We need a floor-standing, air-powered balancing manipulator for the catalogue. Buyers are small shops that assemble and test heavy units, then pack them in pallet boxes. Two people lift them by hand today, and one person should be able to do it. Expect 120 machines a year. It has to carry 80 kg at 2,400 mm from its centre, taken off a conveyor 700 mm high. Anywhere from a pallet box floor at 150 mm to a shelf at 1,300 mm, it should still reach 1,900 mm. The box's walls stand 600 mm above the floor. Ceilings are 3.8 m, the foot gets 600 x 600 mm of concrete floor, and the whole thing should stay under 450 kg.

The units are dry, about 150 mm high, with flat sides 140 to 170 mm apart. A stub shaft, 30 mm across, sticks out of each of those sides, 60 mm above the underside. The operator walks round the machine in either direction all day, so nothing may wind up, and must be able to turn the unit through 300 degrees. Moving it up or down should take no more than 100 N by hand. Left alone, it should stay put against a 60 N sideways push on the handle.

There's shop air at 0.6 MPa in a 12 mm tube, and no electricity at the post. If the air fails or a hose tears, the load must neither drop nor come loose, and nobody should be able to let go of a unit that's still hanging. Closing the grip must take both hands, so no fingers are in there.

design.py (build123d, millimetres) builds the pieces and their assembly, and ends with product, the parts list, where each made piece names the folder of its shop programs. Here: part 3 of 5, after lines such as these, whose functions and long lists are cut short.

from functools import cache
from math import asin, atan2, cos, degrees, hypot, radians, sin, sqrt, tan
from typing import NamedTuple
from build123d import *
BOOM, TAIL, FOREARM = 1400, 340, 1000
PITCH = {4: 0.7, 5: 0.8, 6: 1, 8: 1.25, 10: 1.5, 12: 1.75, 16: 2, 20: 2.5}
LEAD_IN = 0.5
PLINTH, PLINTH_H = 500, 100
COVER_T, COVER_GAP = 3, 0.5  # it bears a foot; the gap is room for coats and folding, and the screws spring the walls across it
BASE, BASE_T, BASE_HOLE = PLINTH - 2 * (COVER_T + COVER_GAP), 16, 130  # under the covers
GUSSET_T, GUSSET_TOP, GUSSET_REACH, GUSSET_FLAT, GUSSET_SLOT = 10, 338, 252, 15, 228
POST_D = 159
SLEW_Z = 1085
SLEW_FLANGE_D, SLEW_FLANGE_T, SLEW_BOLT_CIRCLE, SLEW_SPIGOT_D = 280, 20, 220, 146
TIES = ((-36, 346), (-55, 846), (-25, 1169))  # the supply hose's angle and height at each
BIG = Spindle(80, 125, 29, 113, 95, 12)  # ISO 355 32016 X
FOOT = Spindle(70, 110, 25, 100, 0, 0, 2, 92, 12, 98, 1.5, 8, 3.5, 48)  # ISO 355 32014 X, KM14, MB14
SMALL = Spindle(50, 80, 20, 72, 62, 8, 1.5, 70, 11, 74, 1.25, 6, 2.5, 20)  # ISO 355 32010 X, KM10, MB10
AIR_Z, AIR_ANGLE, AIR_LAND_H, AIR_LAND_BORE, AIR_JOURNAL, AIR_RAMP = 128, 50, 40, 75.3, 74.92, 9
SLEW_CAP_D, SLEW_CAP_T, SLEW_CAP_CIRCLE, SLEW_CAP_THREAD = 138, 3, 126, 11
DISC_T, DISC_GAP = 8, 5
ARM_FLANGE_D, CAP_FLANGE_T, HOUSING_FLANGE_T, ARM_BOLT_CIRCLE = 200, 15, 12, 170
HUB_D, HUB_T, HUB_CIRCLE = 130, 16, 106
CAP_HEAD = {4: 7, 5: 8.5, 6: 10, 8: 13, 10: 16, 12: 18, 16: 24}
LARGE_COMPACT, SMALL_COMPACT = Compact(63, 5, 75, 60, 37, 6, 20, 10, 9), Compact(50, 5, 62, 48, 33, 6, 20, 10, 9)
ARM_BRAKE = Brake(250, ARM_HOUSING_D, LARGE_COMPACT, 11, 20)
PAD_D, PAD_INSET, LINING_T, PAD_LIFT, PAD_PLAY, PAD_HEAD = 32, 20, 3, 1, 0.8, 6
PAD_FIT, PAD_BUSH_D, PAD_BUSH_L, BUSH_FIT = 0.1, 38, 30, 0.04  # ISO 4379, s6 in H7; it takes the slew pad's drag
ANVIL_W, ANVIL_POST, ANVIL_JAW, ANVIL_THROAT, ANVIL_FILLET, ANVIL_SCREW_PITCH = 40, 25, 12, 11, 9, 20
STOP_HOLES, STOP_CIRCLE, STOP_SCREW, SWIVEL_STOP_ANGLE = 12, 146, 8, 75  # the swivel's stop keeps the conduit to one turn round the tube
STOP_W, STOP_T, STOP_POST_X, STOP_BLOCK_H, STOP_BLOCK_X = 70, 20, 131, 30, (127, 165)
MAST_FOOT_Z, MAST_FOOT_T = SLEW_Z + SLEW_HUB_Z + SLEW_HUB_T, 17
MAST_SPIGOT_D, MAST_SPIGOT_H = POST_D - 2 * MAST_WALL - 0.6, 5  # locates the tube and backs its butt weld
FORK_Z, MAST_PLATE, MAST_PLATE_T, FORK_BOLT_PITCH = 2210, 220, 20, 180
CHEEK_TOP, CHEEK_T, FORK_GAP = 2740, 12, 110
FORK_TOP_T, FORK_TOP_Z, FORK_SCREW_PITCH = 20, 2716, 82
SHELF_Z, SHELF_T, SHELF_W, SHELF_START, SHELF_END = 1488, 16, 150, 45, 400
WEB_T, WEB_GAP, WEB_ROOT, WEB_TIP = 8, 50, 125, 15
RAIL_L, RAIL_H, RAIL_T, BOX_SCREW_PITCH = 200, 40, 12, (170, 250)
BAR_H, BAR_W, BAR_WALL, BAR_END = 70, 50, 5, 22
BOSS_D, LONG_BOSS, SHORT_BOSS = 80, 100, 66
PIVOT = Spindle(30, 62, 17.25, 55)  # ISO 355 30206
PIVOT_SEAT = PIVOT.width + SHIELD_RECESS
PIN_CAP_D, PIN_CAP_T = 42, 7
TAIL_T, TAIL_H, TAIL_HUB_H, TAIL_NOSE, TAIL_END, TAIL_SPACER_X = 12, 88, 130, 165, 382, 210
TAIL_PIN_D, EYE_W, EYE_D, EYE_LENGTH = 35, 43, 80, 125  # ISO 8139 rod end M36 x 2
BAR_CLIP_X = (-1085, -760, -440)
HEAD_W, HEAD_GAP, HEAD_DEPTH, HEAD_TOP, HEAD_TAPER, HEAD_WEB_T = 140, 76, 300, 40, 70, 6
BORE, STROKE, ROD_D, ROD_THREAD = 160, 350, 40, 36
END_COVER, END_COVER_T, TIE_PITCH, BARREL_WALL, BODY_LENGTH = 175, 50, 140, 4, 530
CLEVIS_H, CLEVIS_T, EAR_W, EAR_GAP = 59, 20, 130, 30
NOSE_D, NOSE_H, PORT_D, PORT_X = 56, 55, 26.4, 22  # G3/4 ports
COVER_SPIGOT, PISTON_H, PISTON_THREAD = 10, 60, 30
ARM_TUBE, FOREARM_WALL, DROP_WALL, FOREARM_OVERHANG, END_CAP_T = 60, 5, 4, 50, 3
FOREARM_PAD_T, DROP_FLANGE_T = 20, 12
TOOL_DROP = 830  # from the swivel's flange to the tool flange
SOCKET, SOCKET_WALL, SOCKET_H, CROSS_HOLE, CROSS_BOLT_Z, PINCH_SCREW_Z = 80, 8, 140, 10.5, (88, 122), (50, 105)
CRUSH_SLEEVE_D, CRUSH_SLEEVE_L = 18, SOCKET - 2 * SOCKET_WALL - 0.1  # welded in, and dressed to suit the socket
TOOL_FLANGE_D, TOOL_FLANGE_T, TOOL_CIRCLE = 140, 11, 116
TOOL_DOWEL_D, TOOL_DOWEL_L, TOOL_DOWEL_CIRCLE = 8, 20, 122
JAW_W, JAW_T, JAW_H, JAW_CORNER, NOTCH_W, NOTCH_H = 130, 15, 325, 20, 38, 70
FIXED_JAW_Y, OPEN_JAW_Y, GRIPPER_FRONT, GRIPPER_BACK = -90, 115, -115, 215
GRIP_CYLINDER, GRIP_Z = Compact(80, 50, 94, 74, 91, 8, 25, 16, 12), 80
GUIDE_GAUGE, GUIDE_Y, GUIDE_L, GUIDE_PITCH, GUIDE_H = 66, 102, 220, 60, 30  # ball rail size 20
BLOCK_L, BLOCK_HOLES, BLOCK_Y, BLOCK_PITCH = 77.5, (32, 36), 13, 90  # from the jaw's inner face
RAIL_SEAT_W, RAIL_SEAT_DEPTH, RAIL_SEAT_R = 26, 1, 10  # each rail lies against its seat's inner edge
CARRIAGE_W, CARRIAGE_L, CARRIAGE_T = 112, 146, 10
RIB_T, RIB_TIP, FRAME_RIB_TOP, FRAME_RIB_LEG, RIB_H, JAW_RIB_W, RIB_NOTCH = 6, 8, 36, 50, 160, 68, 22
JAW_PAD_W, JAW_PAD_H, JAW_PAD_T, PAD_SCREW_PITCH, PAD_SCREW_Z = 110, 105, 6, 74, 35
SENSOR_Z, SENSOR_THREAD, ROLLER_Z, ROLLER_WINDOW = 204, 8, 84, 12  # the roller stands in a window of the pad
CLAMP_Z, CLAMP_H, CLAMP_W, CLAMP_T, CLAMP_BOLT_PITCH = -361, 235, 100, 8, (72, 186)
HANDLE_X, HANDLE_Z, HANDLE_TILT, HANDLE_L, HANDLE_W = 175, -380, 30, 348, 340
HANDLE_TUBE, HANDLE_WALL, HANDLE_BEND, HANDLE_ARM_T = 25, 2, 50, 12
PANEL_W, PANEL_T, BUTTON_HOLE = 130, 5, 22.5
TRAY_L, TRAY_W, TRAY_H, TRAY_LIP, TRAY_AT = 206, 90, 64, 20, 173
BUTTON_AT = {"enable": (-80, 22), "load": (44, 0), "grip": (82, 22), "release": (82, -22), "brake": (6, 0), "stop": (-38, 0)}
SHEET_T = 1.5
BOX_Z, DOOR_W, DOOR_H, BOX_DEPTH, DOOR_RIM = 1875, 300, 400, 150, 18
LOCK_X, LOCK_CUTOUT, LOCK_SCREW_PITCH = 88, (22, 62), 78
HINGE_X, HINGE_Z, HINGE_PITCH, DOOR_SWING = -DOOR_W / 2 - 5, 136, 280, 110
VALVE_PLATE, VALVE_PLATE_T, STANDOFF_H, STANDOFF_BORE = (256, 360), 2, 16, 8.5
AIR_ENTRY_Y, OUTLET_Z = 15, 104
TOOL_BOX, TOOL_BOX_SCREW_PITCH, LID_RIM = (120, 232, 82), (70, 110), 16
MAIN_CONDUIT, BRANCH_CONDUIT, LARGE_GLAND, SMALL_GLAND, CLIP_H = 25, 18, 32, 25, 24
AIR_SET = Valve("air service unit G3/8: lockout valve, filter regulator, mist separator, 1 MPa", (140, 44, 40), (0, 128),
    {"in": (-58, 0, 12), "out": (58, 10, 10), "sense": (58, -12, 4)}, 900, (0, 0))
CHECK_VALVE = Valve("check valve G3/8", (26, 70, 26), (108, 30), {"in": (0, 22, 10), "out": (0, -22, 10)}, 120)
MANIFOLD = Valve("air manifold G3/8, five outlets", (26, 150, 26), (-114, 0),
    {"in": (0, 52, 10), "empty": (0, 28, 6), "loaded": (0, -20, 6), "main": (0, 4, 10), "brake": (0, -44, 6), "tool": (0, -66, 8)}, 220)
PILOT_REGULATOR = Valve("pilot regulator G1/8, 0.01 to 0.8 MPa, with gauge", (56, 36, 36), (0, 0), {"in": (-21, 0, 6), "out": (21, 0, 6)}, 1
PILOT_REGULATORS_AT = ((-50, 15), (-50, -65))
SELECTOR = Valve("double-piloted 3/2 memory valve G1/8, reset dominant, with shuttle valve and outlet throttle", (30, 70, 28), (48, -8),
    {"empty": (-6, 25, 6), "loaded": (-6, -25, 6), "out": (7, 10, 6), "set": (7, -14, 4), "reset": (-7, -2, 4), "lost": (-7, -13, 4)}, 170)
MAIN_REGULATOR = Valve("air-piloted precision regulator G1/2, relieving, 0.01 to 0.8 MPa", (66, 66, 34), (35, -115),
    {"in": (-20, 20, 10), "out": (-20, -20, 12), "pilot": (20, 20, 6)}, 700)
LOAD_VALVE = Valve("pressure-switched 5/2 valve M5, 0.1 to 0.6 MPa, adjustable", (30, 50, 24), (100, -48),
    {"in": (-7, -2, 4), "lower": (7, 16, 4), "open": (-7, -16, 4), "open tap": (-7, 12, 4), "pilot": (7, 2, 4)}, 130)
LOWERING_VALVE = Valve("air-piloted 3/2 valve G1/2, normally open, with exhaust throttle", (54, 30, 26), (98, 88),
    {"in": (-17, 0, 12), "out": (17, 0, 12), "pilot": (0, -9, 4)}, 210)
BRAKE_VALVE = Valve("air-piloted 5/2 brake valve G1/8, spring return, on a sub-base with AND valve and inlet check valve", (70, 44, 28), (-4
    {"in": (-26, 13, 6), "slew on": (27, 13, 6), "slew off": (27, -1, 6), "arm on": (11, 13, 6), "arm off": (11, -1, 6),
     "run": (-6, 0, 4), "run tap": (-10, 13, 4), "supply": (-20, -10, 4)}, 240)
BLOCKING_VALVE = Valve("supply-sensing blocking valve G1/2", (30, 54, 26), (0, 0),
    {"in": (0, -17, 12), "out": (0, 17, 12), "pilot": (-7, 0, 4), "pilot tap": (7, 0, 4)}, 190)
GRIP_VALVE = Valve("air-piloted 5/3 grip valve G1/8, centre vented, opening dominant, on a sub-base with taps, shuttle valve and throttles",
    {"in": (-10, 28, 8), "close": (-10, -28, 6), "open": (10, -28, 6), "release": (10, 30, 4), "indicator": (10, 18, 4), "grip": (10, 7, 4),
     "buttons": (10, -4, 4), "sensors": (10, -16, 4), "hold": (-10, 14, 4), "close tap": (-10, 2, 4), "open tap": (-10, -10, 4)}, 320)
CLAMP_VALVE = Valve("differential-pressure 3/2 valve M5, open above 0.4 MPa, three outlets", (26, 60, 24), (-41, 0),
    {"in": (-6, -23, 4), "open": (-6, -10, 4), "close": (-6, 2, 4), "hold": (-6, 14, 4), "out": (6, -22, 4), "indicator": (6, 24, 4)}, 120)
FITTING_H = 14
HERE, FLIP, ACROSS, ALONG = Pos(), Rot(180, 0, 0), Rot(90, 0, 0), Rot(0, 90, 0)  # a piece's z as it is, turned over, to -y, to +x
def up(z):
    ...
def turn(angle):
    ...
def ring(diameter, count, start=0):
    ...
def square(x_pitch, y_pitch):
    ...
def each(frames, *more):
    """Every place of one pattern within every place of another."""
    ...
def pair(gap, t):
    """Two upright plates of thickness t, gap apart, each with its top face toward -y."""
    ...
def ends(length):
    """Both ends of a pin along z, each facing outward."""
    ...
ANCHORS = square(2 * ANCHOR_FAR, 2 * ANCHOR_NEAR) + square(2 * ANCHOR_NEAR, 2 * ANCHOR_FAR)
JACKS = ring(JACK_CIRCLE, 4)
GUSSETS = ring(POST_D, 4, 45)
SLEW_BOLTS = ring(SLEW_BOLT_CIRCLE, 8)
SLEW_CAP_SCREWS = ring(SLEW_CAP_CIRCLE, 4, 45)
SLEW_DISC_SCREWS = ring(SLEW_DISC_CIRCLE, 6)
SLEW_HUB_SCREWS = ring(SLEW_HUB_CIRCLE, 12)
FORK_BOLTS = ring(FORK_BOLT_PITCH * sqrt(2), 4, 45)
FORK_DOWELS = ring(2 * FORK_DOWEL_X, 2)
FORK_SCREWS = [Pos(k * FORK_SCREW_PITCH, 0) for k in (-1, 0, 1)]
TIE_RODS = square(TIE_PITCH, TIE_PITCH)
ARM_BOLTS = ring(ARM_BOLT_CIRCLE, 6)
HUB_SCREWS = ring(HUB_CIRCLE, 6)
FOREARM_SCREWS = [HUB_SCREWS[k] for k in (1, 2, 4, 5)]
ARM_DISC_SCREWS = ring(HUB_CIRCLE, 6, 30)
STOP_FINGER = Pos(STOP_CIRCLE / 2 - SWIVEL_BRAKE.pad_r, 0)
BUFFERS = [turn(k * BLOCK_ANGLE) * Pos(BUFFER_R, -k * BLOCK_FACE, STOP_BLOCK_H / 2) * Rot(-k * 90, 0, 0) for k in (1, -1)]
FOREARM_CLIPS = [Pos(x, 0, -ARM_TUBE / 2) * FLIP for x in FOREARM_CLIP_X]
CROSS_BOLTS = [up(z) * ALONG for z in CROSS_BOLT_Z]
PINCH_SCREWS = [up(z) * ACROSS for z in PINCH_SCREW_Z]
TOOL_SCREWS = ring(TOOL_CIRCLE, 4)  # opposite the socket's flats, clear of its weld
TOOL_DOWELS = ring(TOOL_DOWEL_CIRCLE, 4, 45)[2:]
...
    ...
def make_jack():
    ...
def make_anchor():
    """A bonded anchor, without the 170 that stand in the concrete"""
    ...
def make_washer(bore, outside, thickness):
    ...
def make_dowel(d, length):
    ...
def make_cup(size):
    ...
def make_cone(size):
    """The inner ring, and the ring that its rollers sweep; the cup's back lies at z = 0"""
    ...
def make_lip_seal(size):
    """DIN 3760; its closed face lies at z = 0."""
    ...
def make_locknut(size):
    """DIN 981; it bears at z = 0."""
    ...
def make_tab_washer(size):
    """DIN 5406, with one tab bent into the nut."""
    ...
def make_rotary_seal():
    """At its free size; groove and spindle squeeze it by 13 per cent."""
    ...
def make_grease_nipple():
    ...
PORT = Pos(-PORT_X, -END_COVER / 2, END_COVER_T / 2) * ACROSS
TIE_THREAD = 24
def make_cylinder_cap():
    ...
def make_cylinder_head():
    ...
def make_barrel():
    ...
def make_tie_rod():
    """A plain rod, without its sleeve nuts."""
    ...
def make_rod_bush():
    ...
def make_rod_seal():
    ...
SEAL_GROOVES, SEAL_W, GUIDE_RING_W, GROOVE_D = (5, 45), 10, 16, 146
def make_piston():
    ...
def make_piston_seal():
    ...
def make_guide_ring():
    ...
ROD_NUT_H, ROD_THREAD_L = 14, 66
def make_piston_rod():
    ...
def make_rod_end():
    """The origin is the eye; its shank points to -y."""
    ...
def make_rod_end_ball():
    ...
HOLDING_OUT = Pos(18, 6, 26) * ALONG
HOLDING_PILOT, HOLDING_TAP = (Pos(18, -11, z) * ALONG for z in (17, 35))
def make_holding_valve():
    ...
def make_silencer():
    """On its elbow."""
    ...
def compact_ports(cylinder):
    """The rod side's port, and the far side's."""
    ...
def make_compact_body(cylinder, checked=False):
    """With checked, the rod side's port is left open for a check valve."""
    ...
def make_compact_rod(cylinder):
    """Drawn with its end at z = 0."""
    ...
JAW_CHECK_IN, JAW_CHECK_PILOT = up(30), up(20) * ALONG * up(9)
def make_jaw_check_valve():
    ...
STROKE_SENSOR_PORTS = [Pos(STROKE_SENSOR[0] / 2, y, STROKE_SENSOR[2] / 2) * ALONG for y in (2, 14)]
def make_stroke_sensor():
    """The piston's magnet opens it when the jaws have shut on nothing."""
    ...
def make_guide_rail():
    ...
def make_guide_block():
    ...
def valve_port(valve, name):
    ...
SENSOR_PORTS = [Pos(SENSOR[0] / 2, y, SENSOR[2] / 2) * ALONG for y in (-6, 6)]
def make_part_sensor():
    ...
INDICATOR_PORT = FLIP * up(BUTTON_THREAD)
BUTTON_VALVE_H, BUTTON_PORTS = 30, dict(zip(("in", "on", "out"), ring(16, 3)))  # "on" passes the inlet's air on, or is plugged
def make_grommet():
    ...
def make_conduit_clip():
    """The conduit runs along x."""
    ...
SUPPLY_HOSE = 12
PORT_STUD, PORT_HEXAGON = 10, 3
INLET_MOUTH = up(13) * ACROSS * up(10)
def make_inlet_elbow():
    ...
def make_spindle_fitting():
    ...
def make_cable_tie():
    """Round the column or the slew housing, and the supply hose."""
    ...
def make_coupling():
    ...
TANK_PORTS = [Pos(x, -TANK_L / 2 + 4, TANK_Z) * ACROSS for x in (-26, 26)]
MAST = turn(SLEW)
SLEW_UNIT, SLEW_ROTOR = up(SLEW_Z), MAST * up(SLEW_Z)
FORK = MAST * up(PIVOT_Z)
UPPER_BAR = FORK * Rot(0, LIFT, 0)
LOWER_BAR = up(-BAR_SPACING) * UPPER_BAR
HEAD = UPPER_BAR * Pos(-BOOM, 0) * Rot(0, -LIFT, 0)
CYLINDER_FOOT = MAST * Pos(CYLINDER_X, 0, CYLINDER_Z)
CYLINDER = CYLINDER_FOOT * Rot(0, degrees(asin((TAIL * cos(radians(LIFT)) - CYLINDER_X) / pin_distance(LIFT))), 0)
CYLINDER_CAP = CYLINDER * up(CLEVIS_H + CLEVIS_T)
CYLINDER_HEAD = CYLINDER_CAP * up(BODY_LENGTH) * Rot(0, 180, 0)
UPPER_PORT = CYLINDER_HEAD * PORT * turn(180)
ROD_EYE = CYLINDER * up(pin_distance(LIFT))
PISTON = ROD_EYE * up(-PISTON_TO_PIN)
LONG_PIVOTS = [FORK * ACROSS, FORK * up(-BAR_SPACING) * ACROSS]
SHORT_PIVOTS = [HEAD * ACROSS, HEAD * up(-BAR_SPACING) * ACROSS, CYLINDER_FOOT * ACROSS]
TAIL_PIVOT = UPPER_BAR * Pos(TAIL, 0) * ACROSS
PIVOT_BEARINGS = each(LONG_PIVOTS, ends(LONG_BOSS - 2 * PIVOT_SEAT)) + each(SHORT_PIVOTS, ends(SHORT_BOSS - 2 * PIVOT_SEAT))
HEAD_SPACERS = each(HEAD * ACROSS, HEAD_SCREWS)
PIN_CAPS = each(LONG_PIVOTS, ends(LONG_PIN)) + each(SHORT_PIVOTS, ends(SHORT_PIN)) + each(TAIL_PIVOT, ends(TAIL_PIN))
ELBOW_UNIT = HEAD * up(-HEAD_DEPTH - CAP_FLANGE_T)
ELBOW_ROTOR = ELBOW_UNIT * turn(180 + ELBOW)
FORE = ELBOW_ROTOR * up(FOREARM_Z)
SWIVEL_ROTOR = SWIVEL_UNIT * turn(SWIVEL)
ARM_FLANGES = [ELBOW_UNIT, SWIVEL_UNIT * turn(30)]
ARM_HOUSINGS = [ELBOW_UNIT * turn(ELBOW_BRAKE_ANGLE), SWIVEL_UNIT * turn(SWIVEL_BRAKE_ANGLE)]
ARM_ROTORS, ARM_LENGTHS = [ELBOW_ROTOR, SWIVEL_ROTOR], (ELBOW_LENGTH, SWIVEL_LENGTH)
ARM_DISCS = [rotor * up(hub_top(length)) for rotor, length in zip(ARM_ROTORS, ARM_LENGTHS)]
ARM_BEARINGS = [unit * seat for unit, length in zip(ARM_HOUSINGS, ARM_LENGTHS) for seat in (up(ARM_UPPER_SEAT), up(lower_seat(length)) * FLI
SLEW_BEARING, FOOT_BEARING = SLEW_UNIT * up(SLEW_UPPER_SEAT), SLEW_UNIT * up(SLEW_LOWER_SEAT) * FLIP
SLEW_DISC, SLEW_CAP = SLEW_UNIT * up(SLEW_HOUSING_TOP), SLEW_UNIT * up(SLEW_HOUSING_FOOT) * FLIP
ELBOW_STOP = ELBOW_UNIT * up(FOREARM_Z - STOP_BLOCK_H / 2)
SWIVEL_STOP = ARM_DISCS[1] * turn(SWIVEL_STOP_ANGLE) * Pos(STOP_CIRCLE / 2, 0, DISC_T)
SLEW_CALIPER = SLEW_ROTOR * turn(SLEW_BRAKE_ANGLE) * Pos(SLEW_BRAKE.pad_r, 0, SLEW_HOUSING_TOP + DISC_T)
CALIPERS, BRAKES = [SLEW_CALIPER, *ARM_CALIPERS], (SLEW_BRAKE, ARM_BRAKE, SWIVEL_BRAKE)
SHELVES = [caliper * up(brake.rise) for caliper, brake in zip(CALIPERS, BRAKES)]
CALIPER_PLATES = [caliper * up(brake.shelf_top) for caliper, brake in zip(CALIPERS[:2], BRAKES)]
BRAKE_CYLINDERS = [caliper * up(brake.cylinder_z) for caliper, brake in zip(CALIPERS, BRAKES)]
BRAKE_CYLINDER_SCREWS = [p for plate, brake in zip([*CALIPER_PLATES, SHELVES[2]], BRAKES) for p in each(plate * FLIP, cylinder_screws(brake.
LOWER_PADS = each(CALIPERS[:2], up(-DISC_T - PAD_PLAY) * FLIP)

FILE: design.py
TOOL = SWIVEL_ROTOR * up(SWIVEL_FACE)
TOOL_SOCKET = TOOL * up(-TOOL_DROP)
GRIPPER = TOOL_SOCKET * up(-TOOL_FLANGE_T - JAW_T)
FIXED_JAW = GRIPPER * Pos(0, FIXED_JAW_Y, -JAW_H) * ACROSS
SLIDING_JAW = GRIPPER * Pos(0, OPEN_JAW_Y, -JAW_H) * turn(180) * ACROSS
JAWS, INWARD = [FIXED_JAW, SLIDING_JAW], Rot(0, 180, 0)
GRIP_BODY = GRIPPER * Pos(0, FIXED_JAW_Y + GRIP_CYLINDER.length, -GRIP_Z) * ACROSS * turn(90)
GRIP_ROD = GRIP_BODY * up(-GRIP_CYLINDER.proud - GRIP_CYLINDER.stroke)
JAW_CHECK = GRIP_BODY * compact_ports(GRIP_CYLINDER)[0] * turn(180)
STROKE_SENSOR_AT = GRIPPER * Pos(0, FIXED_JAW_Y + GRIP_CYLINDER.length / 2, -GRIP_Z - GRIP_CYLINDER.side / 2) * INWARD
GUIDE_RAILS = each(GRIPPER * Pos(0, GUIDE_Y, RAIL_SEAT_DEPTH), GUIDES, INWARD)
GUIDE_BLOCKS = each(GRIPPER * Pos(0, OPEN_JAW_Y + BLOCK_Y, RAIL_SEAT_DEPTH), BLOCKS, INWARD)
HANGING = Plane((0, 0, 0), x_dir=(0, 1, 0), z_dir=(-1, 0, 0)).location * up(-RIB_T / 2)  # a rib's x runs back, and its y down
FRAME_RIBS = each(GRIPPER * Pos(0, FIXED_JAW_Y), [Pos(k * (JAW_W - RIB_T) / 2, 0) for k in (-1, 1)], HANGING)
JAW_RIBS = each(GRIPPER * Pos(0, OPEN_JAW_Y + JAW_T, -CARRIAGE_Z), GUIDES, HANGING)
PART_SENSOR = FIXED_JAW * Pos(0, JAW_H - SENSOR_Z) * INWARD
CLAMP_PLATES = each(TOOL * up(CLAMP_Z), [turn(90), turn(-90)], ACROSS * up(ARM_TUBE / 2))
TOOL_BOX_AT = CLAMP_PLATES[1] * up(CLAMP_T + STANDOFF_H)
TOOL_BOX_LID = TOOL_BOX_AT * up(TOOL_BOX[2] + 2 * SHEET_T) * FLIP
HANDLE = TOOL * Pos(HANDLE_X, 0, HANDLE_Z) * Rot(0, 90 - HANDLE_TILT, 0)
PANEL = HANDLE * up(HANDLE_TUBE / 2)
TRAY = PANEL * Pos(TRAY_AT, 0, -TRAY_H)
BUTTON_FACES, BUTTON_BACKS = each(PANEL * up(PANEL_T), BUTTONS), each(PANEL, BUTTONS, FLIP)
INDICATORS_AT = each(TOOL_BOX_AT, INDICATORS)

MAST_SIDES = each(MAST * up(BOX_Z), [HERE, turn(180)], ACROSS * up(POST_D / 2))
BOX, TANK = each(MAST_SIDES, up(RAIL_T))
DOOR, LOCK = BOX * up(BOX_DEPTH) * FLIP, BOX * Pos(LOCK_X, 0, BOX_DEPTH)
HINGES = [BOX * Pos(HINGE_X, k * HINGE_PITCH / 2, HINGE_Z) for k in (-1, 1)]
PLATE = BOX * up(SHEET_T + STANDOFF_H + VALVE_PLATE_T)
BLOCKING = BOX * BLOCKING_VALVE_AT * up(-SHEET_T) * FLIP
TOOL_BOX_FLOOR = TOOL_BOX_AT * up(SHEET_T)
LARGE_GLANDS = [BOX * BOX_GLAND, TOOL_BOX_AT * TOOL_BOX_INLET]
SMALL_GLANDS = [TOOL_BOX_AT * TOOL_BOX_OUTLET, TOOL_BOX_AT * TOOL_BOX_BRANCH, TRAY * TRAY_GLAND]
SUPPLY_IN, SUPPLY_OUT = SLEW_UNIT * AIR_INLET, SLEW_ROTOR * up(SLEW_SPINDLE_TOP)
GROMMETS = each([MAST_SIDES[0], PLATE, BOX * up(SHEET_T)], Pos(0, AIR_ENTRY_Y)) + each(BOX, BOX_GROMMETS)
CLIPS = each(LOWER_BAR, under_bar(BAR_CLIP_X)) + each(FORE, FOREARM_CLIPS)
COUPLING = Pos(330, -165, 11) * ALONG


def placed(piece, *patterns):
    return [place * piece for place in each(*patterns)]


def point(frame, x=0, y=0, z=0):
    return (frame * Pos(x, y, z)).position


def way(frame, x=0, y=0, z=0):
    return point(frame, x, y, z) - point(frame)


# ================================================================ Hoses
def hose(diameter, *corners, widest=400):
    """A hose along corners (body, point), each rounded as widely as its two legs allow."""
    points = [corner[1] for corner in corners]
    legs = [b - a for a, b in zip(points, points[1:])]
    turns = [0, *(tan(radians(a.get_angle(b)) / 2) for a, b in zip(legs, legs[1:])), 0]
    room = [leg.length / max(a + b, 1e-6) for leg, a, b in zip(legs, turns, turns[1:])]
    through = [[corners[0][0], points[0], legs[0].normalized()]]
    for k in range(1, len(legs)):
        trim = turns[k] * min(room[k - 1], room[k], widest)
        for heading, side in ((legs[k - 1].normalized(), -1), (legs[k].normalized(), 1)):
            spot = points[k] + heading * side * trim
            if min((spot - through[-1][1]).length, (spot - points[-1]).length) > 2:
                through.append([corners[k][0], spot, heading])
    through.append([corners[-1][0], points[-1], legs[-1].normalized()])
    return {"d": diameter, "finish": "black rubber", "through": through}


def on(body, frame, *points):
    return [(body, point(frame, *p)) for p in points]


def mouth(body, fitting_place, lead):
    """Out of a push-in fitting, and straight on for lead."""
    return on(body, fitting_place, (0, 0, FITTING_H), (0, 0, FITTING_H + lead))


def port(valve, name, level, at=None):
    """Out of a valve on the plate, and up to level above the plate."""
    return mouth("mast", PLATE * Pos(*(at or valve.at)) * valve_port(valve, name), level - valve.size[2] - FITTING_H)


def jumper(diameter, start, end):
    return hose(diameter, *start, *end[::-1], widest=5 * diameter)


def through_wall(body, place, inside, outside, x=0, y=0):
    return on(body, place, (x, y, -inside), (x, y, outside))


# Where each tube lies in its conduit
MAIN_LANES = {"tool": (-5, 3), "arm on": (2.5, 6.5), "arm off": (7, 1), "run": (-8, -4), "set": (-4, -7.5), "lost": (0.5, -8), "request": (5, -6), "open": (0, -2.5)}
HANDLE_LANES = {name: (at.position.X, at.position.Y) for name, at in zip(("buttons", "run", "grip", "request", "clamped", "set"), ring(9, 6))}
GRIPPER_LANES = {"close": (3.2, 3.2), "open": (3.2, -3.2), "sensors": (-2.5, -4.8), "part": (-2.5, 4.8), "lost": (-5, 0)}

def air_lines():
    level = OUTLET_Z - SHEET_T - STANDOFF_H - VALVE_PLATE_T
    empty, loaded = PILOT_REGULATORS_AT
    to_tank, from_tank, to_brake, to_cylinder, to_holding = each(BOX, BOX_GROMMETS)
    box_gland, tool_inlet = LARGE_GLANDS
    tool_outlet, tool_branch, tray_gland = SMALL_GLANDS
    skin = POST_D / 2 + SUPPLY_HOSE / 2 + 0.5
    low_tie, high_tie, top_tie = (angle for angle, _ in TIES)
    inlet_z = SLEW_Z + AIR_Z
    slew_ports, elbow_ports, swivel_ports = (each(place, compact_ports(brake.cylinder)) for place, brake in zip(BRAKE_CYLINDERS, BRAKES))
    far_side = GRIP_BODY * compact_ports(GRIP_CYLINDER)[1]
    sleeve_z, twin = -ARM_TUBE / 2 - 12, (-3.2, 3.2)

    def round_column(*steps):
        return [("base", point(turn(angle), radius, 0, z)) for angle, radius, z in steps]

    def blocking(name, lead):
        return mouth("mast", BLOCKING * valve_port(BLOCKING_VALVE, name), lead)

    def into_conduit(name):
        return through_wall("mast", box_gland, 40, 10, *MAIN_LANES[name])[::-1]

    def grip(name, lead, valve=GRIP_VALVE):
        return mouth("tool", TOOL_BOX_FLOOR * Pos(*valve.at) * valve_port(valve, name), lead)

    def clamp(name, lead):
        return grip(name, lead, CLAMP_VALVE)

    def to_mast(name, inside=40):
        return through_wall("tool", tool_inlet, inside, 10, *MAIN_LANES[name])

    def to_handle(name, inside=34):
        return through_wall("tool", tool_branch, inside, 10, *HANDLE_LANES[name])

    def to_gripper(name, inside=42):
        return through_wall("tool", tool_outlet, inside, 10, *GRIPPER_LANES[name])

    def button(name, side, lead=14):
        return mouth("tool", BUTTON_BACKS[list(BUTTON_AT).index(name)] * up(BUTTON_VALVE_H) * BUTTON_PORTS[side], lead)

    def to_gripper_fitting(diameter, x, y, place, lead, *between):
        return hose(diameter, *on("tool", TOOL, (x - 146, y - 30, -880), *between), *mouth("tool", place, lead)[::-1])

    def clipped(body, *numbers):
        return [(body, point(CLIPS[k], x, 0, CLIP_H)) for k, x in numbers]

    return [
        # Supply: over the plinth, up the column and over its flange to the slew housing; then from the spindle up the mast
        hose(SUPPLY_HOSE, *on("base", COUPLING, (0, 0, 0), (0, 0, -50)), *on("base", HERE, (268, -140, 112), (165, -70, 112), (110, -50, 190)),
             *round_column((low_tie, skin, 320), (low_tie, skin, 375), (-52, skin + 3, 470), (-60, skin + 2, 630), (high_tie, skin, 810), (high_tie, skin, 875)),
             *round_column((-52, 110, 960), (-48, 152, 1040), (-48, 152, SLEW_Z + 48), (top_tie, skin, SLEW_Z + 48), (top_tie, skin, inlet_z)),
             *mouth("base", SUPPLY_IN * INLET_MOUTH, 36)[::-1], widest=45),
        hose(SUPPLY_HOSE, *mouth("mast", SUPPLY_OUT * up(PORT_HEXAGON), 300), *on("mast", BOX, (0, AIR_ENTRY_Y, -POST_D / 2 - RAIL_T)),
             *on("mast", PLATE, (0, AIR_ENTRY_Y, 104)), *port(AIR_SET, "in", 104)[::-1], widest=45),
        jumper(10, port(AIR_SET, "out", 104), port(CHECK_VALVE, "in", 104)),
        hose(10, *port(CHECK_VALVE, "out", level), *through_wall("mast", to_tank, 70, 150), *on("mast", MAST, (-125, 60, 1525)),
             *mouth("mast", TANK * TANK_PORTS[0] * up(11), 140)[::-1], widest=70),
        hose(10, *port(MANIFOLD, "in", level), *through_wall("mast", from_tank, 70, 130), *on("mast", MAST, (-125, -60, 1550), (-105, 60, 1560)),
             *mouth("mast", TANK * TANK_PORTS[1] * up(11), 100)[::-1], widest=60),
        # Balance: two pilot pressures, the selector, the main regulator, the blocking and lowering valves, the cylinder's rod side
        jumper(6, port(MANIFOLD, "empty", 76), port(PILOT_REGULATOR, "in", 76, empty)),
        jumper(6, port(MANIFOLD, "loaded", 76), port(PILOT_REGULATOR, "in", 76, loaded)),
        jumper(6, port(PILOT_REGULATOR, "out", 76, empty), port(SELECTOR, "empty", 76)),
        jumper(6, port(PILOT_REGULATOR, "out", 76, loaded), port(SELECTOR, "loaded", 76)),
        jumper(6, port(SELECTOR, "out", 72), port(MAIN_REGULATOR, "pilot", 72)),
        jumper(10, port(MANIFOLD, "main", 100), port(MAIN_REGULATOR, "in", 100)),
        hose(12, *port(MAIN_REGULATOR, "out", level + 2), *blocking("in", 44)[::-1], widest=40),
        hose(12, *blocking("out", 42), *port(LOWERING_VALVE, "in", level)[::-1], widest=40),
        hose(12, *port(LOWERING_VALVE, "out", level), *through_wall("mast", to_cylinder, 44, 70), *on("mast", MAST, (400, -190, 1900), (530, -165, 1985)),
             *on("cylinder", UPPER_PORT * HOLDING_OUT, (0, 0, 140), (0, 0, FITTING_H))),
        jumper(4, port(AIR_SET, "sense", level - 14), blocking("pilot", 24)),
        # The holding valve is opened by "run"; its tap reports the cylinder's own pressure to the load valve
        *(hose(4, *start, *on("mast", to_holding, (x, 0, -60), (x, 0, -10), (x, 0, 40)),
               *on("mast", MAST, (235, -195 - x, 2012), (398, -190 - x, 1890), (540, -165 - x, 1980)),
               *on("cylinder", UPPER_PORT * place, (0, 0, 122), (0, 0, FITTING_H)))
          for start, place, x in zip((port(BRAKE_VALVE, "run tap", 94), port(LOAD_VALVE, "pilot", 66)), (HOLDING_PILOT, HOLDING_TAP), twin)),
        jumper(4, port(LOAD_VALVE, "lower", 60), port(LOWERING_VALVE, "pilot", 60)),
        jumper(4, port(LOAD_VALVE, "open tap", 58), port(SELECTOR, "reset", 58)),
        # Brakes and the lines that enter the conduit
        jumper(6, port(MANIFOLD, "brake", 66), port(BRAKE_VALVE, "in", 66)),
        jumper(4, blocking("pilot tap", 24), port(BRAKE_VALVE, "supply", level + 14)),
        *(hose(6, *port(BRAKE_VALVE, name, level + x), *through_wall("mast", to_brake, 34, 50, x), *on("mast", MAST, (40 + x, -180 - x, 1590), (60 - x, -170, 1450)),
               *mouth("mast", place, lead)[::-1]) for name, place, x, lead in zip(("slew off", "slew on"), slew_ports, twin, (40, 30))),
        jumper(8, port(MANIFOLD, "tool", level - 5), into_conduit("tool")),
        jumper(6, port(BRAKE_VALVE, "arm on", level + 3), into_conduit("arm on")),
        jumper(6, port(BRAKE_VALVE, "arm off", level + 7), into_conduit("arm off")),
        jumper(4, port(BRAKE_VALVE, "run", level - 12), into_conduit("run")),
        jumper(4, port(SELECTOR, "set", level - 6), into_conduit("set")),
        jumper(4, port(SELECTOR, "lost", level), into_conduit("lost")),
        jumper(4, port(LOAD_VALVE, "in", level + 10), into_conduit("request")),
        jumper(4, port(LOAD_VALVE, "open", level - 10), into_conduit("open")),
        # The conduit, from the control box to the tool's valve box
        hose(MAIN_CONDUIT, *on("mast", box_gland, (0, 0, 12), (0, 0, 90)),
             *on("mast", MAST, (-80, -185, 1465), (-235, -150, 1475), (-325, -115, 1650), (-328, -30, 2280)),
             *on("lower bar", LOWER_BAR, (-335, 0, -BAR_H / 2 - CLIP_H)), *clipped("lower bar", (2, -12), (0, 12)),
             *on("lower bar", LOWER_BAR, (-1200, 0, -BAR_H / 2 - CLIP_H)), *on("head", HEAD, (184, 0, -700), (-30, 14, -700)),
             *on("forearm", FORE, (-30, 0, -ARM_TUBE / 2 - CLIP_H)), *clipped("forearm", (3, -12), (5, 60)), *on("forearm", FORE, (960, 165, -110)),
             *on("tool", TOOL, (112, 70, 15), (70, -45, -60), (-30, -75, -115)), *on("tool", tool_inlet, (0, 0, 85), (0, 0, 12))),
        *(hose(6, *mouth("head", place, 48 + x), *on("head", HEAD, (160 + x, -62, -415), (186 + x, -14, -455))) for place, x in zip(elbow_ports, twin)),
        # The swivel brake's tubes leave the conduit before its loop, in a sleeve, and run on beside it
        hose(14, *on("head", HEAD, (180, 4, -566), (110, 50, -568)), *on("forearm", FORE, (-40, 50, sleeve_z - 8), (150, 26, sleeve_z), (820, 26, sleeve_z))),
        *(hose(6, *mouth("forearm", place, 40), *on("forearm", FORE, (900, 150, -50 + x), (860, 26, sleeve_z + x), (820, 26, sleeve_z + x)))
          for place, x in zip(swivel_ports, twin)),
        # In the tool's valve box
        hose(8, *grip("in", 28), *to_mast("tool")),
        hose(4, *grip("release", 20), *to_mast("open")),
        *(hose(6, *grip(name, 22), *on("tool", TOOL_BOX_AT, (x, -62, 61)), *to_gripper(name, 24)) for name, x in (("close", -10), ("open", 4))),
        hose(4, *grip("sensors", 32), *to_gripper("sensors")),
        hose(4, *clamp("in", 18), *to_gripper("part")),
        *(jumper(4, grip(tap, 16), clamp(name, 16)) for tap, name in (("close tap", "close"), ("open tap", "open"), ("hold", "hold"))),
        jumper(4, clamp("indicator", 24), mouth("tool", INDICATORS_AT[0] * INDICATOR_PORT, 20)),
        jumper(4, grip("indicator", 16), mouth("tool", INDICATORS_AT[1] * INDICATOR_PORT, 16)),
        hose(4, *grip("buttons", 20), *to_handle("buttons")),
        hose(4, *grip("grip", 26), *to_handle("grip")),
        hose(4, *clamp("out", 30), *to_handle("clamped")),
        *(hose(4, *start[::-1], *on("tool", TOOL_BOX_AT, (x, -44, 10), (x, 40, 10)), *to_mast(name)) for start, name, x in (
            (to_gripper("lost"), "lost", 19), (to_handle("run"), "run", 24), (to_handle("request"), "request", 29), (to_handle("set"), "set", 34))),
        # In the handle's tray
        *(hose(4, *button(name, side), *on("tool", TRAY, (-56, -34 + 5 * k, 6)), *through_wall("tool", tray_gland, 24, 10, *HANDLE_LANES[lane]))
          for k, (name, side, lane) in enumerate((("release", "out", "request"), ("grip", "out", "grip"), ("load", "out", "set"), ("load", "in", "clamped"),
              ("brake", "out", "run"), ("stop", "in", "buttons")))),
        *(jumper(4, button(*start), button(end, "in")) for start, end in (
            (("stop", "out"), "enable"), (("enable", "on"), "brake"), (("enable", "out"), "grip"), (("grip", "on"), "release"))),
        # Branches to the handle and the gripper
        hose(BRANCH_CONDUIT, *on("tool", tool_branch, (0, 0, 12), (0, 0, 95)), *on("tool", TOOL, (-70, -150, -320), (25, -100, -315), (75, -50, -400)),
             *on("tool", tray_gland, (0, 0, 75), (0, 0, 12))),
        hose(BRANCH_CONDUIT, *on("tool", tool_outlet, (0, 0, 12), (0, 0, 140)), *on("tool", TOOL, (-140, -25, -840), (-146, -30, -890))),
        to_gripper_fitting(6, 0, 4, JAW_CHECK * JAW_CHECK_IN, 26, (-150, -20, -936)),
        to_gripper_fitting(6, 0, -4, far_side, 40, (-150, -70, -936)),
        to_gripper_fitting(4, 4, 5, JAW_CHECK * JAW_CHECK_PILOT, 18, (-120, -16, -977)),
        *(to_gripper_fitting(4, 5, y, STROKE_SENSOR_AT * place, 50, (-112, y - 36, -989)) for y, place in zip((-5, 0), STROKE_SENSOR_PORTS)),
        *(to_gripper_fitting(4, -5, y, PART_SENSOR * place, 40, (y - 112, -74, -1050)) for y, place in zip(twin, SENSOR_PORTS)),
    ]


# ================================================================ Words for the product's tables
YELLOW, PALE, ZINC, BLACKENED, ALUMINIUM = "#eda812 paint", "#cbc9c0 paint", "zinc steel", "blackened steel", "aluminium"
S235, S355, DC01, C45, PIN_STEEL = "mild steel S235", "structural steel S355", "steel DC01", "steel C45", "alloy steel 42CrMo4"
GALVANISED, PHENOLIC, NITRILE, FOAM = "galvanised steel DX51D", "phenolic laminate", "rubber NBR", "foam"
X, Y, Z = (1, 0, 0), (0, 1, 0), (0, 0, 1)


def made(material, finish, *names, **more):
    return {name: {"folder": name.lower().replace(" ", "_"), "material": material, "finish": finish, **more} for name in names}


def bought(what, finish=BLACKENED, **more):
    return {"bought": what, "finish": finish, **more}


def thread(male, d, start, end, pitch=None, at=HERE):
    return {"male": male, "d": d, "pitch": pitch or PITCH[d], "from": point(at, z=start), "to": point(at, z=end)}


def valve_piece(valve):
    return bought(valve.bought, ALUMINIUM, grams=valve.grams, threads=[thread(False, 5, 0, 10, at=place) for place in valve_screws(valve)])


def compact_name(cylinder):
    sensor = ", with pneumatic stroke sensor" if cylinder is GRIP_CYLINDER else ""
    return f"thin air cylinder SDA {cylinder.bore} x {cylinder.stroke}, double acting, 1 MPa{sensor}"


def compact_pieces(name, cylinder, grams, *ports):
    what = compact_name(cylinder)
    return {
        f"{name} cylinder": bought(what, ALUMINIUM, material=ALUMINIUM, grams=0.7 * grams,
            threads=[*ports, *(thread(False, cylinder.screw, 0, cylinder.length, at=place) for place in cylinder_screws(cylinder))]),
        f"{name} piston": bought(what, "chrome", grams=0.3 * grams, threads=[thread(False, cylinder.rod_thread, 0, 1.7 * cylinder.rod_thread)]),
    }


def copies(name, first, last=None):
    """Copies first to last; with one number, all up to it."""
    return [f"{name}-{k}" for k in (range(first, last + 1) if last else range(1, first + 1))]


def firsts(*names):
    return [f"{name}-1" for name in names]


def joined(how, to, *names):
    return [[name, to, how] for name in names]


def put(names, frame=None, direction=Z, travel=60):
    step = {"put": names if isinstance(names, list) else [names]}
    return step if frame is None else {**step, "from": way(frame, *direction), "travel": travel}


def put_each(names, frames, direction=Z, travel=60):
    return [put(name, frame, direction, travel) for name, frame in zip(names, frames)]


def put_round(names, frames, lift):
    """Fasteners under an overhang: each comes in from the side, and then along its axis."""
    return [{"put": [name], "path": [way(frame, z=lift), way(frame, x=200)]} for name, frame in zip(names, frames)]


def group(name, *steps):
    return {"group": name, "steps": list(steps)}


def back(direction):
    return tuple(-v for v in direction)


DOWN = back(Z)
BRAKE_UNITS = [[f"{size} brake cylinder-{k}", f"{size} brake piston-{k}"] for size, k in (("Large", 1), ("Large", 2), ("Small", 1))]
BUTTON_HEADS = [*copies("Button", 4), *firsts("Latching button", "Stop button")]


# ================================================================ Steps of assembly that recur
def bearing_steps(pivot, spacer, frame):
    """Two bearings, the spacer between them and those beside them, into boss number pivot."""
    near, far = ([f"Pivot bearing outer-{k}", f"Pivot bearing inner-{k}"] for k in (2 * pivot - 1, 2 * pivot))
    return [put(near, frame, Z), put(spacer, frame, DOWN, 110), put(far, frame, DOWN),
        put(f"Side spacer-{2 * pivot - 1}", frame, Z), put(f"Side spacer-{2 * pivot}", frame, DOWN)]


def pin_steps(pivot, name, frame):
    near, far = 2 * pivot - 1, 2 * pivot
    return [put(name, frame, Z, 160),
        put(f"Pin cap-{near}", frame, Z), put(f"Pin cap-{far}", frame, DOWN), put(f"Cap screw-{near}", frame, Z), put(f"Cap screw-{far}", frame, DOWN)]


def upper_pad_steps(k, holder, *stud):
    """Brake cylinder number k goes on its shelf, and its pad into the rod."""
    frame = CALIPERS[k - 1]
    screws = put(copies("Brake cylinder screw", 4 * k - 3, 4 * k), frame, DOWN)
    if BRAKES[k - 1].anvil:
        cylinder = [group(f"caliper {k}", put(f"Caliper plate-{k}"), put(BRAKE_UNITS[k - 1], frame), screws),
            {"put": [f"@caliper {k}"], "path": [way(frame, z=1.5), way(frame, x=130)]}]
    else:
        cylinder = [put(BRAKE_UNITS[k - 1], frame, X, 130), screws]
    pad = group(f"upper pad {k}", put(holder), put(f"Lining-{k}", frame, DOWN))
    return [*cylinder, *(put(name, frame, DOWN) for name in stud), pad, put(f"@upper pad {k}", frame, DOWN, 80)]


def lower_pad_steps(k, name):
    frame = CALIPERS[k - 1]
    return [
        group(f"lower pad {k}", put(f"Pad screw-{k}"), put(f"Lining-{k + 3}", frame)),
        group(f"anvil {k}", put(name), put(f"@lower pad {k}", frame), put(f"Pad nut-{k}", frame, DOWN)),
        {"put": [f"@anvil {k}"], "path": [way(frame, z=-BRAKES[k - 1].shelf_t - 2), way(frame, x=100)]}, put(copies("Anvil screw", 2 * k - 1, 2 * k), frame)]


def arm_unit_steps(k, name, on_housing, on_disc=(), welded_on=()):
    """The elbow (1) or the swivel (2), built on the bench."""
    frame = ARM_HOUSINGS[k - 1]
    return [
        group(f"{name} weldment", put(f"{name} housing-1"), put(f"Housing flange-{k}", frame), put(f"{name} brake shelf-1", frame, X, 100), *welded_on),
        group(f"{name} rotor", put(f"{name} spindle-1"), put(f"Arm disc-{k}", frame, Z, 140), put(copies(f"{name} disc screw", 6), frame), *on_disc),
        group(
            f"{name} unit", put(f"@{name} weldment"), put(f"Grease nipple-{k + 2}", frame, back(X)), *on_housing,
            put([f"Arm bearing cup-{2 * k}", f"Arm bearing cone-{2 * k}"], frame, DOWN), put(f"Arm seal-{k}", frame, DOWN), put(f"@{name} rotor", frame, DOWN, 140),
            put([f"Arm bearing cup-{2 * k - 1}", f"Arm bearing cone-{2 * k - 1}"], frame), put(f"Arm tab washer-{k}", frame), put(f"Arm locknut-{k}", frame),
            *(lower_pad_steps(k + 1, f"{name} anvil-1") if BRAKES[k].anvil else []))]


def gland_steps(size, k, frame):
    return [put(f"{size} gland-{k}", frame), put(f"{size} gland nut-{k}", frame, DOWN, 16)]


def button_steps(k):
    return [put(BUTTON_HEADS[k - 1], BUTTON_FACES[k - 1]), put(f"Button valve-{k}", BUTTON_BACKS[k - 1], Z, 16)]


def brake_cylinder_parts(k):
    return [BRAKE_UNITS[k - 1][0], *copies("Brake cylinder screw", 4 * k - 3, 4 * k)]


def caliper_parts(k, name):
    """What floats at the slew's (1) or the elbow's (2) disc."""
    return [name, f"Caliper plate-{k}", f"Pad screw-{k}", f"Pad nut-{k}", f"Lining-{k + 3}", *copies("Anvil screw", 2 * k - 1, 2 * k), *brake_cylinder_parts(k)]


def arm_unit_parts(k):
    """What stands still with the elbow's (1) or the swivel's (2) housing, and what turns with its spindle."""
    still = [f"{name}-{k}" for name in ("Cap flange", "Housing flange", "Arm seal")]
    still += [f"Grease nipple-{k + 2}", *copies("Arm bearing cup", 2 * k - 1, 2 * k), *copies("Arm flange screw", 6 * k - 5, 6 * k)]
    turning = [f"Arm disc-{k}", f"Arm tab washer-{k}", f"Arm locknut-{k}", *copies("Arm bearing cone", 2 * k - 1, 2 * k)]
    return still, turning


def pivot_parts(first, last):
    """What is clamped to the pins of these pivots."""
    return [name for kind in ("Pivot bearing inner", "Side spacer", "Pin cap", "Cap screw") for name in copies(kind, 2 * first - 1, 2 * last)]


def hinge(name, on_body, moves, frame, axis, span=None, **more):
    return {"name": name, "type": "hinge", "on": on_body, "moves": moves, "at": point(frame), "axis": way(frame, *axis), **({"range": span} if span else {}), **more}


def slide(name, on_body, moves, frame, axis, span, **more):
    return {**hinge(name, on_body, moves, frame, axis, span, **more), "type": "slide"}


def one_stop(ahead):
    """The swivel's range, when its only stop stands so many degrees ahead."""
    heads = 2 * degrees(asin(CAP_HEAD[STOP_SCREW] / STOP_CIRCLE))
    return [round(ahead % 360 - 360 + heads, 1), round(ahead % 360 - heads, 1)]


def piston_force(bore, megapascals, rod_d=0):
    return round(megapascals * 0.785 * (bore**2 - rod_d**2))


if __name__ == "__main__":
    assembly = Compound(children=[
        HERE * make_base_plate(),  # Base plate-1
        *placed(make_gusset(), up(BASE_T), GUSSETS, Pos(0, GUSSET_T / 2) * ACROSS),  # Gusset
        up(BASE_T) * make_column(),  # Column-1
        *placed(make_slew_flange(), SLEW_UNIT, [FLIP, HERE]),  # Slew flange
        *placed(make_anchor(), up(50), ANCHORS),  # Anchor
        *placed(make_washer(21, 37, 3), up(BASE_T), ANCHORS),  # Anchor washer
        *placed(make_nut(20), up(BASE_T + 3), ANCHORS),  # Anchor nut
        *placed(make_jack(), up(50), JACKS),  # Levelling jack
        *placed(make_nut(16), up(BASE_T), JACKS),  # Jack nut
        *placed(make_plinth_cover(), [HERE, turn(180)], up(PLINTH_H) * FLIP),  # Plinth cover
        *placed(make_button_screw(6, 12), COVER_THREADS, up(COVER_T + COVER_GAP)),  # Cover screw
        *placed(make_cable_tie(), [turn(angle) * up(z) for angle, z in TIES]),  # Cable tie
        COUPLING * make_coupling(),  # Air coupling-1
        *placed(make_grommet(), GROMMETS),  # Grommet

        SLEW_UNIT * make_slew_housing(),  # Slew housing-1
        *placed(make_cap_screw(16, 60), SLEW_UNIT * up(-SLEW_FLANGE_T), SLEW_BOLTS, FLIP),  # Column bolt
        *placed(make_nut(16), SLEW_UNIT * up(SLEW_FLANGE_T), SLEW_BOLTS),  # Column nut
        SLEW_BEARING * make_cup(BIG),  # Slew bearing cup-1
        SLEW_BEARING * make_cone(BIG),  # Slew bearing cone-1
        FOOT_BEARING * make_cup(FOOT),  # Slew foot bearing cup-1
        FOOT_BEARING * make_cone(FOOT),  # Slew foot bearing cone-1
        SLEW_DISC * FLIP * make_lip_seal(BIG),  # Slew seal-1
        SLEW_DISC * make_slew_disc(),  # Slew disc-1
        *placed(make_countersunk_screw(8, 20), SLEW_DISC * up(DISC_T), SLEW_DISC_SCREWS),  # Slew disc screw
        SLEW_CAP * make_slew_cap(),  # Slew cap-1
        *placed(make_cap_screw(5, 12), SLEW_CAP * up(SLEW_CAP_T), SLEW_CAP_SCREWS),  # Slew cap screw
        *placed(make_grease_nipple(), each(SLEW_UNIT, SLEW_NIPPLES) + each(ARM_HOUSINGS, ARM_NIPPLE)),  # Grease nipple
        *placed(make_rotary_seal(), SLEW_UNIT, [up(z) for z in AIR_SEALS]),  # Rotary seal
        SUPPLY_IN * make_inlet_elbow(),  # Inlet elbow-1
        SUPPLY_OUT * make_spindle_fitting(),  # Spindle fitting-1
        SLEW_ROTOR * make_slew_spindle(),  # Slew spindle-1
        SLEW_ROTOR * up(SLEW_NUT_FACE + FOOT.washer_t) * FLIP * make_tab_washer(FOOT),  # Slew tab washer-1
        SLEW_ROTOR * up(SLEW_NUT_FACE) * FLIP * make_locknut(FOOT),  # Slew locknut-1
        *placed(make_cap_screw(10, 45), MAST * up(MAST_TUBE_Z + MAST_SPIGOT_H), SLEW_HUB_SCREWS),  # Slew hub screw

        SHELVES[0] * make_slew_brake_shelf(),  # Slew brake shelf-1
        SHELVES[1] * make_elbow_brake_shelf(),  # Elbow brake shelf-1
        SHELVES[2] * make_swivel_brake_shelf(),  # Swivel brake shelf-1
        *placed(make_caliper_plate(), CALIPER_PLATES),  # Caliper plate
        CALIPER_PLATES[0] * make_slew_anvil(),  # Slew anvil-1
        CALIPER_PLATES[1] * make_elbow_anvil(),  # Elbow anvil-1
        CALIPER_PLATES[0] * up(-PAD_BUSH_L) * make_pad_bush(),  # Pad bush-1
        *placed(make_compact_body(LARGE_COMPACT), BRAKE_CYLINDERS[:2]),  # Large brake cylinder
        *placed(make_compact_rod(LARGE_COMPACT), BRAKE_CYLINDERS[:2], up(-LARGE_COMPACT.proud)),  # Large brake piston
        BRAKE_CYLINDERS[2] * make_compact_body(SMALL_COMPACT),  # Small brake cylinder-1
        BRAKE_CYLINDERS[2] * up(-SMALL_COMPACT.proud) * make_compact_rod(SMALL_COMPACT),  # Small brake piston-1
        *placed(make_countersunk_screw(6, 25), BRAKE_CYLINDER_SCREWS),  # Brake cylinder screw
        *placed(make_cap_screw(8, 25), [p for top, brake in zip(BRAKE_CYLINDERS, BRAKES[:2]) for p in each(top, anvil_screws(brake))]),  # Anvil screw
        SLEW_CALIPER * up(PAD_LIFT + LINING_T) * make_slew_pad_holder(),  # Slew pad holder-1
        CALIPERS[1] * up(PAD_LIFT + LINING_T) * make_arm_pad_holder(),  # Arm pad holder-1
        CALIPERS[2] * up(PAD_LIFT + LINING_T) * make_swivel_pad_holder(),  # Swivel pad holder-1
        CALIPERS[2] * up(PAD_LIFT + LINING_T + LEAD_IN) * FLIP * make_set_screw(10, 20),  # Pad stud-1
        *placed(make_lining(), each(CALIPERS, up(PAD_LIFT)) + LOWER_PADS),  # Lining
        *placed(make_pad_screw(), LOWER_PADS, up(LINING_T)),  # Pad screw
        *placed(make_nut(10, height=5), CALIPERS[:2], up(-DISC_T - ANVIL_THROAT - ANVIL_JAW) * FLIP),  # Pad nut

        MAST * up(MAST_FOOT_Z) * make_mast_foot(),  # Mast foot-1
        MAST * up(MAST_TUBE_Z) * make_mast_tube(),  # Mast tube-1
        MAST * up(FORK_Z - MAST_PLATE_T) * make_mast_plate(),  # Mast plate-1
        MAST * up(FORK_Z) * make_fork_plate(),  # Fork plate-1
        MAST * up(SHELF_Z - SHELF_T) * make_bracket_shelf(),  # Bracket shelf-1
        *placed(make_bracket_web(), MAST * up(SHELF_Z - SHELF_T), pair(WEB_GAP, WEB_T)),  # Bracket web
        *placed(make_bracket_lug(), CYLINDER_FOOT, pair(HEAD_GAP, CHEEK_T)),  # Bracket lug
        *placed(make_box_rail(), MAST_SIDES, [Pos(0, k * BOX_SCREW_PITCH[1] / 2) for k in (-1, 1)]),  # Box rail
        *placed(make_dowel(10, 24), MAST * up(FORK_Z - 12), FORK_DOWELS),  # Fork dowel
        *placed(make_cap_screw(12, 55), MAST * up(FORK_Z + MAST_PLATE_T), FORK_BOLTS),  # Fork bolt
        *placed(make_nut(12), MAST * up(FORK_Z - MAST_PLATE_T), FORK_BOLTS, FLIP),  # Fork nut
        *placed(make_fork_cheek(), FORK, pair(FORK_GAP, CHEEK_T)),  # Fork cheek
        MAST * up(FORK_TOP_Z - FORK_TOP_T / 2) * make_fork_top(),  # Fork top-1
        *placed(make_cap_screw(10, 30), MAST * up(FORK_TOP_Z) * ACROSS, ends(LONG_PIN), FORK_SCREWS),  # Fork screw

        UPPER_BAR * make_upper_bar(),  # Upper bar-1
        LOWER_BAR * make_lower_bar(),  # Lower bar-1
        *placed(make_long_boss(), LONG_PIVOTS),  # Long boss
        *placed(make_short_boss(), SHORT_PIVOTS),  # Short boss
        *placed(make_tail_plate(), UPPER_BAR, pair(BAR_W, TAIL_T)),  # Tail plate
        UPPER_BAR * Pos(TAIL_SPACER_X, BAR_W / 2) * ACROSS * make_tail_spacer(),  # Tail spacer-1
        *placed(make_button_screw(10, 25), UPPER_BAR * Pos(TAIL_SPACER_X, 0) * ACROSS, ends(TAIL_PIN)),  # Tail screw
        *placed(make_cup(PIVOT), PIVOT_BEARINGS),  # Pivot bearing outer
        *placed(make_cone(PIVOT), PIVOT_BEARINGS),  # Pivot bearing inner
        *placed(make_long_spacer(), LONG_PIVOTS, up(PIVOT_SEAT - LONG_BOSS / 2)),  # Long spacer
        *placed(make_short_spacer(), SHORT_PIVOTS, up(PIVOT_SEAT - SHORT_BOSS / 2)),  # Short spacer
        *placed(make_side_spacer(), PIVOT_BEARINGS, up(PIVOT.width)),  # Side spacer
        *placed(make_long_pin(), LONG_PIVOTS),  # Long pin
        *placed(make_short_pin(), SHORT_PIVOTS),  # Short pin
        TAIL_PIVOT * make_tail_pin(),  # Tail pin-1
        *placed(make_eye_spacer(), TAIL_PIVOT, ends(EYE_W)),  # Eye spacer
        *placed(make_pin_cap(), PIN_CAPS),  # Pin cap
        *placed(make_countersunk_screw(8, 20), PIN_CAPS, up(PIN_CAP_T)),  # Cap screw

        *placed(make_conduit_clip(), CLIPS),  # Conduit clip
        *placed(make_button_screw(5, 10), CLIPS, up(5)),  # Clip screw

        CYLINDER * up(CLEVIS_H) * make_clevis_plate(),  # Clevis plate-1
        *placed(make_clevis_ear(), CYLINDER, pair(EAR_GAP, WEB_T), turn(180)),  # Clevis ear
        *placed(make_cap_screw(16, 40), CYLINDER * up(CLEVIS_H) * FLIP, TIE_RODS),  # Clevis screw
        CYLINDER_CAP * make_cylinder_cap(),  # Cylinder cap-1
        CYLINDER_CAP * up(END_COVER_T) * make_barrel(),  # Cylinder barrel-1
        CYLINDER_HEAD * make_cylinder_head(),  # Cylinder head-1
        *placed(make_tie_rod(), CYLINDER_CAP * up(TIE_THREAD), TIE_RODS),  # Tie rod
        CYLINDER_HEAD * up(12 - NOSE_H) * make_rod_bush(),  # Rod bush-1
        CYLINDER_HEAD * up(12 - NOSE_H) * FLIP * make_rod_seal(),  # Rod seal-1
        PISTON * make_piston(),  # Piston-1
        *placed(make_piston_seal(), PISTON, [up(SEAL_GROOVES[0] + SEAL_W) * FLIP, up(SEAL_GROOVES[1])]),  # Piston seal
        PISTON * up((PISTON_H - GUIDE_RING_W) / 2) * make_guide_ring(),  # Guide ring-1
        PISTON * make_piston_rod(),  # Piston rod-1
        ROD_EYE * up(-EYE_LENGTH - ROD_NUT_H) * make_nut(ROD_THREAD, 55, ROD_NUT_H),  # Rod nut-1
        ROD_EYE * ACROSS * make_rod_end(),  # Rod end-1
        TAIL_PIVOT * make_rod_end_ball(),  # Rod end ball-1
        UPPER_PORT * make_holding_valve(),  # Holding valve-1
        CYLINDER_CAP * PORT * make_silencer(),  # Silencer-1

        *placed(make_head_cheek(), HEAD, pair(HEAD_GAP, CHEEK_T)),  # Head cheek
        HEAD * Pos(8 - HEAD_W / 2, 0, -(HEAD_DEPTH + HEAD_TAPER + 20) / 2) * ALONG * make_head_web(),  # Head web-1
        *placed(make_head_spacer(), HEAD_SPACERS, up(-HEAD_GAP / 2)),  # Head spacer
        *placed(make_button_screw(10, 25), HEAD_SPACERS, ends(SHORT_PIN)),  # Head screw
        *placed(make_cap_flange(), ARM_FLANGES),  # Cap flange
        *placed(make_housing_flange(), ARM_FLANGES, up(-HOUSING_FLANGE_T)),  # Housing flange
        *placed(make_cap_screw(10, 25), ARM_FLANGES, up(CAP_FLANGE_T), ARM_BOLTS),  # Arm flange screw
        ARM_HOUSINGS[0] * make_elbow_housing(),  # Elbow housing-1
        ARM_HOUSINGS[1] * make_swivel_housing(),  # Swivel housing-1
        *placed(make_cup(SMALL), ARM_BEARINGS),  # Arm bearing cup
        *placed(make_cone(SMALL), ARM_BEARINGS),  # Arm bearing cone
        *placed(make_lip_seal(SMALL), [unit * up(-length) for unit, length in zip(ARM_HOUSINGS, ARM_LENGTHS)]),  # Arm seal
        ELBOW_ROTOR * make_elbow_spindle(),  # Elbow spindle-1
        SWIVEL_ROTOR * make_swivel_spindle(),  # Swivel spindle-1
        *placed(make_tab_washer(SMALL), ARM_ROTORS, up(ARM_NUT_FACE - SMALL.washer_t)),  # Arm tab washer
        *placed(make_locknut(SMALL), ARM_ROTORS, up(ARM_NUT_FACE)),  # Arm locknut
        *placed(make_arm_disc(), ARM_DISCS),  # Arm disc
        *placed(make_countersunk_screw(8, 20), ARM_DISCS[0] * up(DISC_T), ARM_DISC_SCREWS),  # Elbow disc screw
        *placed(make_countersunk_screw(8, 35), ARM_DISCS[1] * up(DISC_T), ARM_DISC_SCREWS),  # Swivel disc screw
        *placed(make_nut(8), ARM_DISCS[1] * up(-HUB_T), ARM_DISC_SCREWS, FLIP),  # Disc nut
        *placed(make_cap_screw(STOP_SCREW, 8), [SWIVEL_STOP, SHELVES[2] * STOP_FINGER * FLIP]),  # Arm stop
        ELBOW_UNIT * Pos(ARM_BRAKE.pad_r, 0, STOP_POST_Z[1]) * make_stop_shelf(),  # Stop shelf-1
        ELBOW_UNIT * Pos(STOP_POST_X, 0, sum(STOP_POST_Z) / 2) * ALONG * make_stop_post(),  # Stop post-1
        ELBOW_STOP * make_stop_block(),  # Stop block-1
        *placed(make_buffer(), ELBOW_STOP, BUFFERS),  # Buffer

        FORE * up(ARM_TUBE / 2) * make_forearm_pad(),  # Forearm pad-1
        *placed(make_cap_screw(10, 35), FORE * up(ARM_TUBE / 2) * FLIP, FOREARM_SCREWS),  # Forearm screw
        FORE * make_forearm(),  # Forearm-1
        *placed(make_end_cap(), FORE * Pos(FOREARM / 2, 0) * ALONG, ends(FOREARM + 2 * FOREARM_OVERHANG)),  # End cap

        TOOL * FLIP * make_drop_flange(),  # Drop flange-1
        *placed(make_cap_screw(10, 25), TOOL * FLIP * up(DROP_FLANGE_T), HUB_SCREWS),  # Drop flange screw
        TOOL_SOCKET * make_drop_tube(),  # Drop tube-1
        *placed(make_crush_sleeve(), TOOL_SOCKET, CROSS_BOLTS, up(-CRUSH_SLEEVE_L / 2)),  # Crush sleeve
        TOOL_SOCKET * make_socket(),  # Socket-1
        *placed(make_cap_screw(10, 90), TOOL_SOCKET, CROSS_BOLTS, up(SOCKET / 2)),  # Cross bolt
        *placed(make_nut(10), TOOL_SOCKET, CROSS_BOLTS, FLIP * up(SOCKET / 2)),  # Cross nut
        *placed(make_set_screw(8, 10), TOOL_SOCKET, PINCH_SCREWS, ends(SOCKET)),  # Pinch screw
        TOOL_SOCKET * up(-TOOL_FLANGE_T) * make_tool_flange(),  # Tool flange-1
        *placed(make_cap_screw(10, 25), TOOL_SOCKET, TOOL_SCREWS),  # Tool screw
        *placed(make_dowel(TOOL_DOWEL_D, TOOL_DOWEL_L), GRIPPER * up(JAW_T - TOOL_DOWEL_L / 2), TOOL_DOWELS),  # Tool dowel
        GRIPPER * make_gripper_top(),  # Gripper top-1
        FIXED_JAW * make_fixed_jaw(),  # Fixed jaw-1
        SLIDING_JAW * make_sliding_jaw(),  # Sliding jaw-1
        GRIPPER * Pos(0, OPEN_JAW_Y + BLOCK_Y, -CARRIAGE_Z) * make_carriage(),  # Carriage-1
        *placed(make_frame_rib(), FRAME_RIBS),  # Frame rib
        *placed(make_jaw_rib(), JAW_RIBS),  # Jaw rib
        *placed(make_guide_rail(), GUIDE_RAILS),  # Guide rail
        *placed(make_cap_screw(5, 20), GUIDE_RAILS, up(9), GUIDE_SCREWS),  # Rail screw
        *placed(make_guide_block(), GUIDE_BLOCKS),  # Guide block
        *placed(make_cap_screw(5, 16), GUIDE_BLOCKS, up(GUIDE_H + CARRIAGE_T), square(*BLOCK_HOLES)),  # Block screw
        GRIP_BODY * make_compact_body(GRIP_CYLINDER, checked=True),  # Grip cylinder-1
        JAW_CHECK * make_jaw_check_valve(),  # Jaw check valve-1
        STROKE_SENSOR_AT * make_stroke_sensor(),  # Stroke sensor-1
        GRIP_ROD * make_compact_rod(GRIP_CYLINDER),  # Grip piston-1
        *placed(make_countersunk_screw(8, 30), FIXED_JAW * up(JAW_T) * GRIP_AXIS, cylinder_screws(GRIP_CYLINDER)),  # Grip cylinder screw
        GRIP_ROD * FLIP * make_rod_sleeve(),  # Rod sleeve-1
        SLIDING_JAW * up(JAW_T) * GRIP_AXIS * make_washer(17, 30, 3),  # Rod washer-1
        SLIDING_JAW * up(JAW_T + 3) * GRIP_AXIS * make_cap_screw(16, 90),  # Rod screw-1
        *placed(make_pad_plate(), JAWS, INWARD),  # Pad plate
        *placed(make_jaw_pad(), JAWS, INWARD * up(JAW_PAD_T)),  # Jaw pad
        *placed(make_countersunk_screw(5, 20), JAWS, up(JAW_T), JAW_PAD_SCREWS),  # Jaw pad screw
        PART_SENSOR * make_part_sensor(),  # Part sensor-1
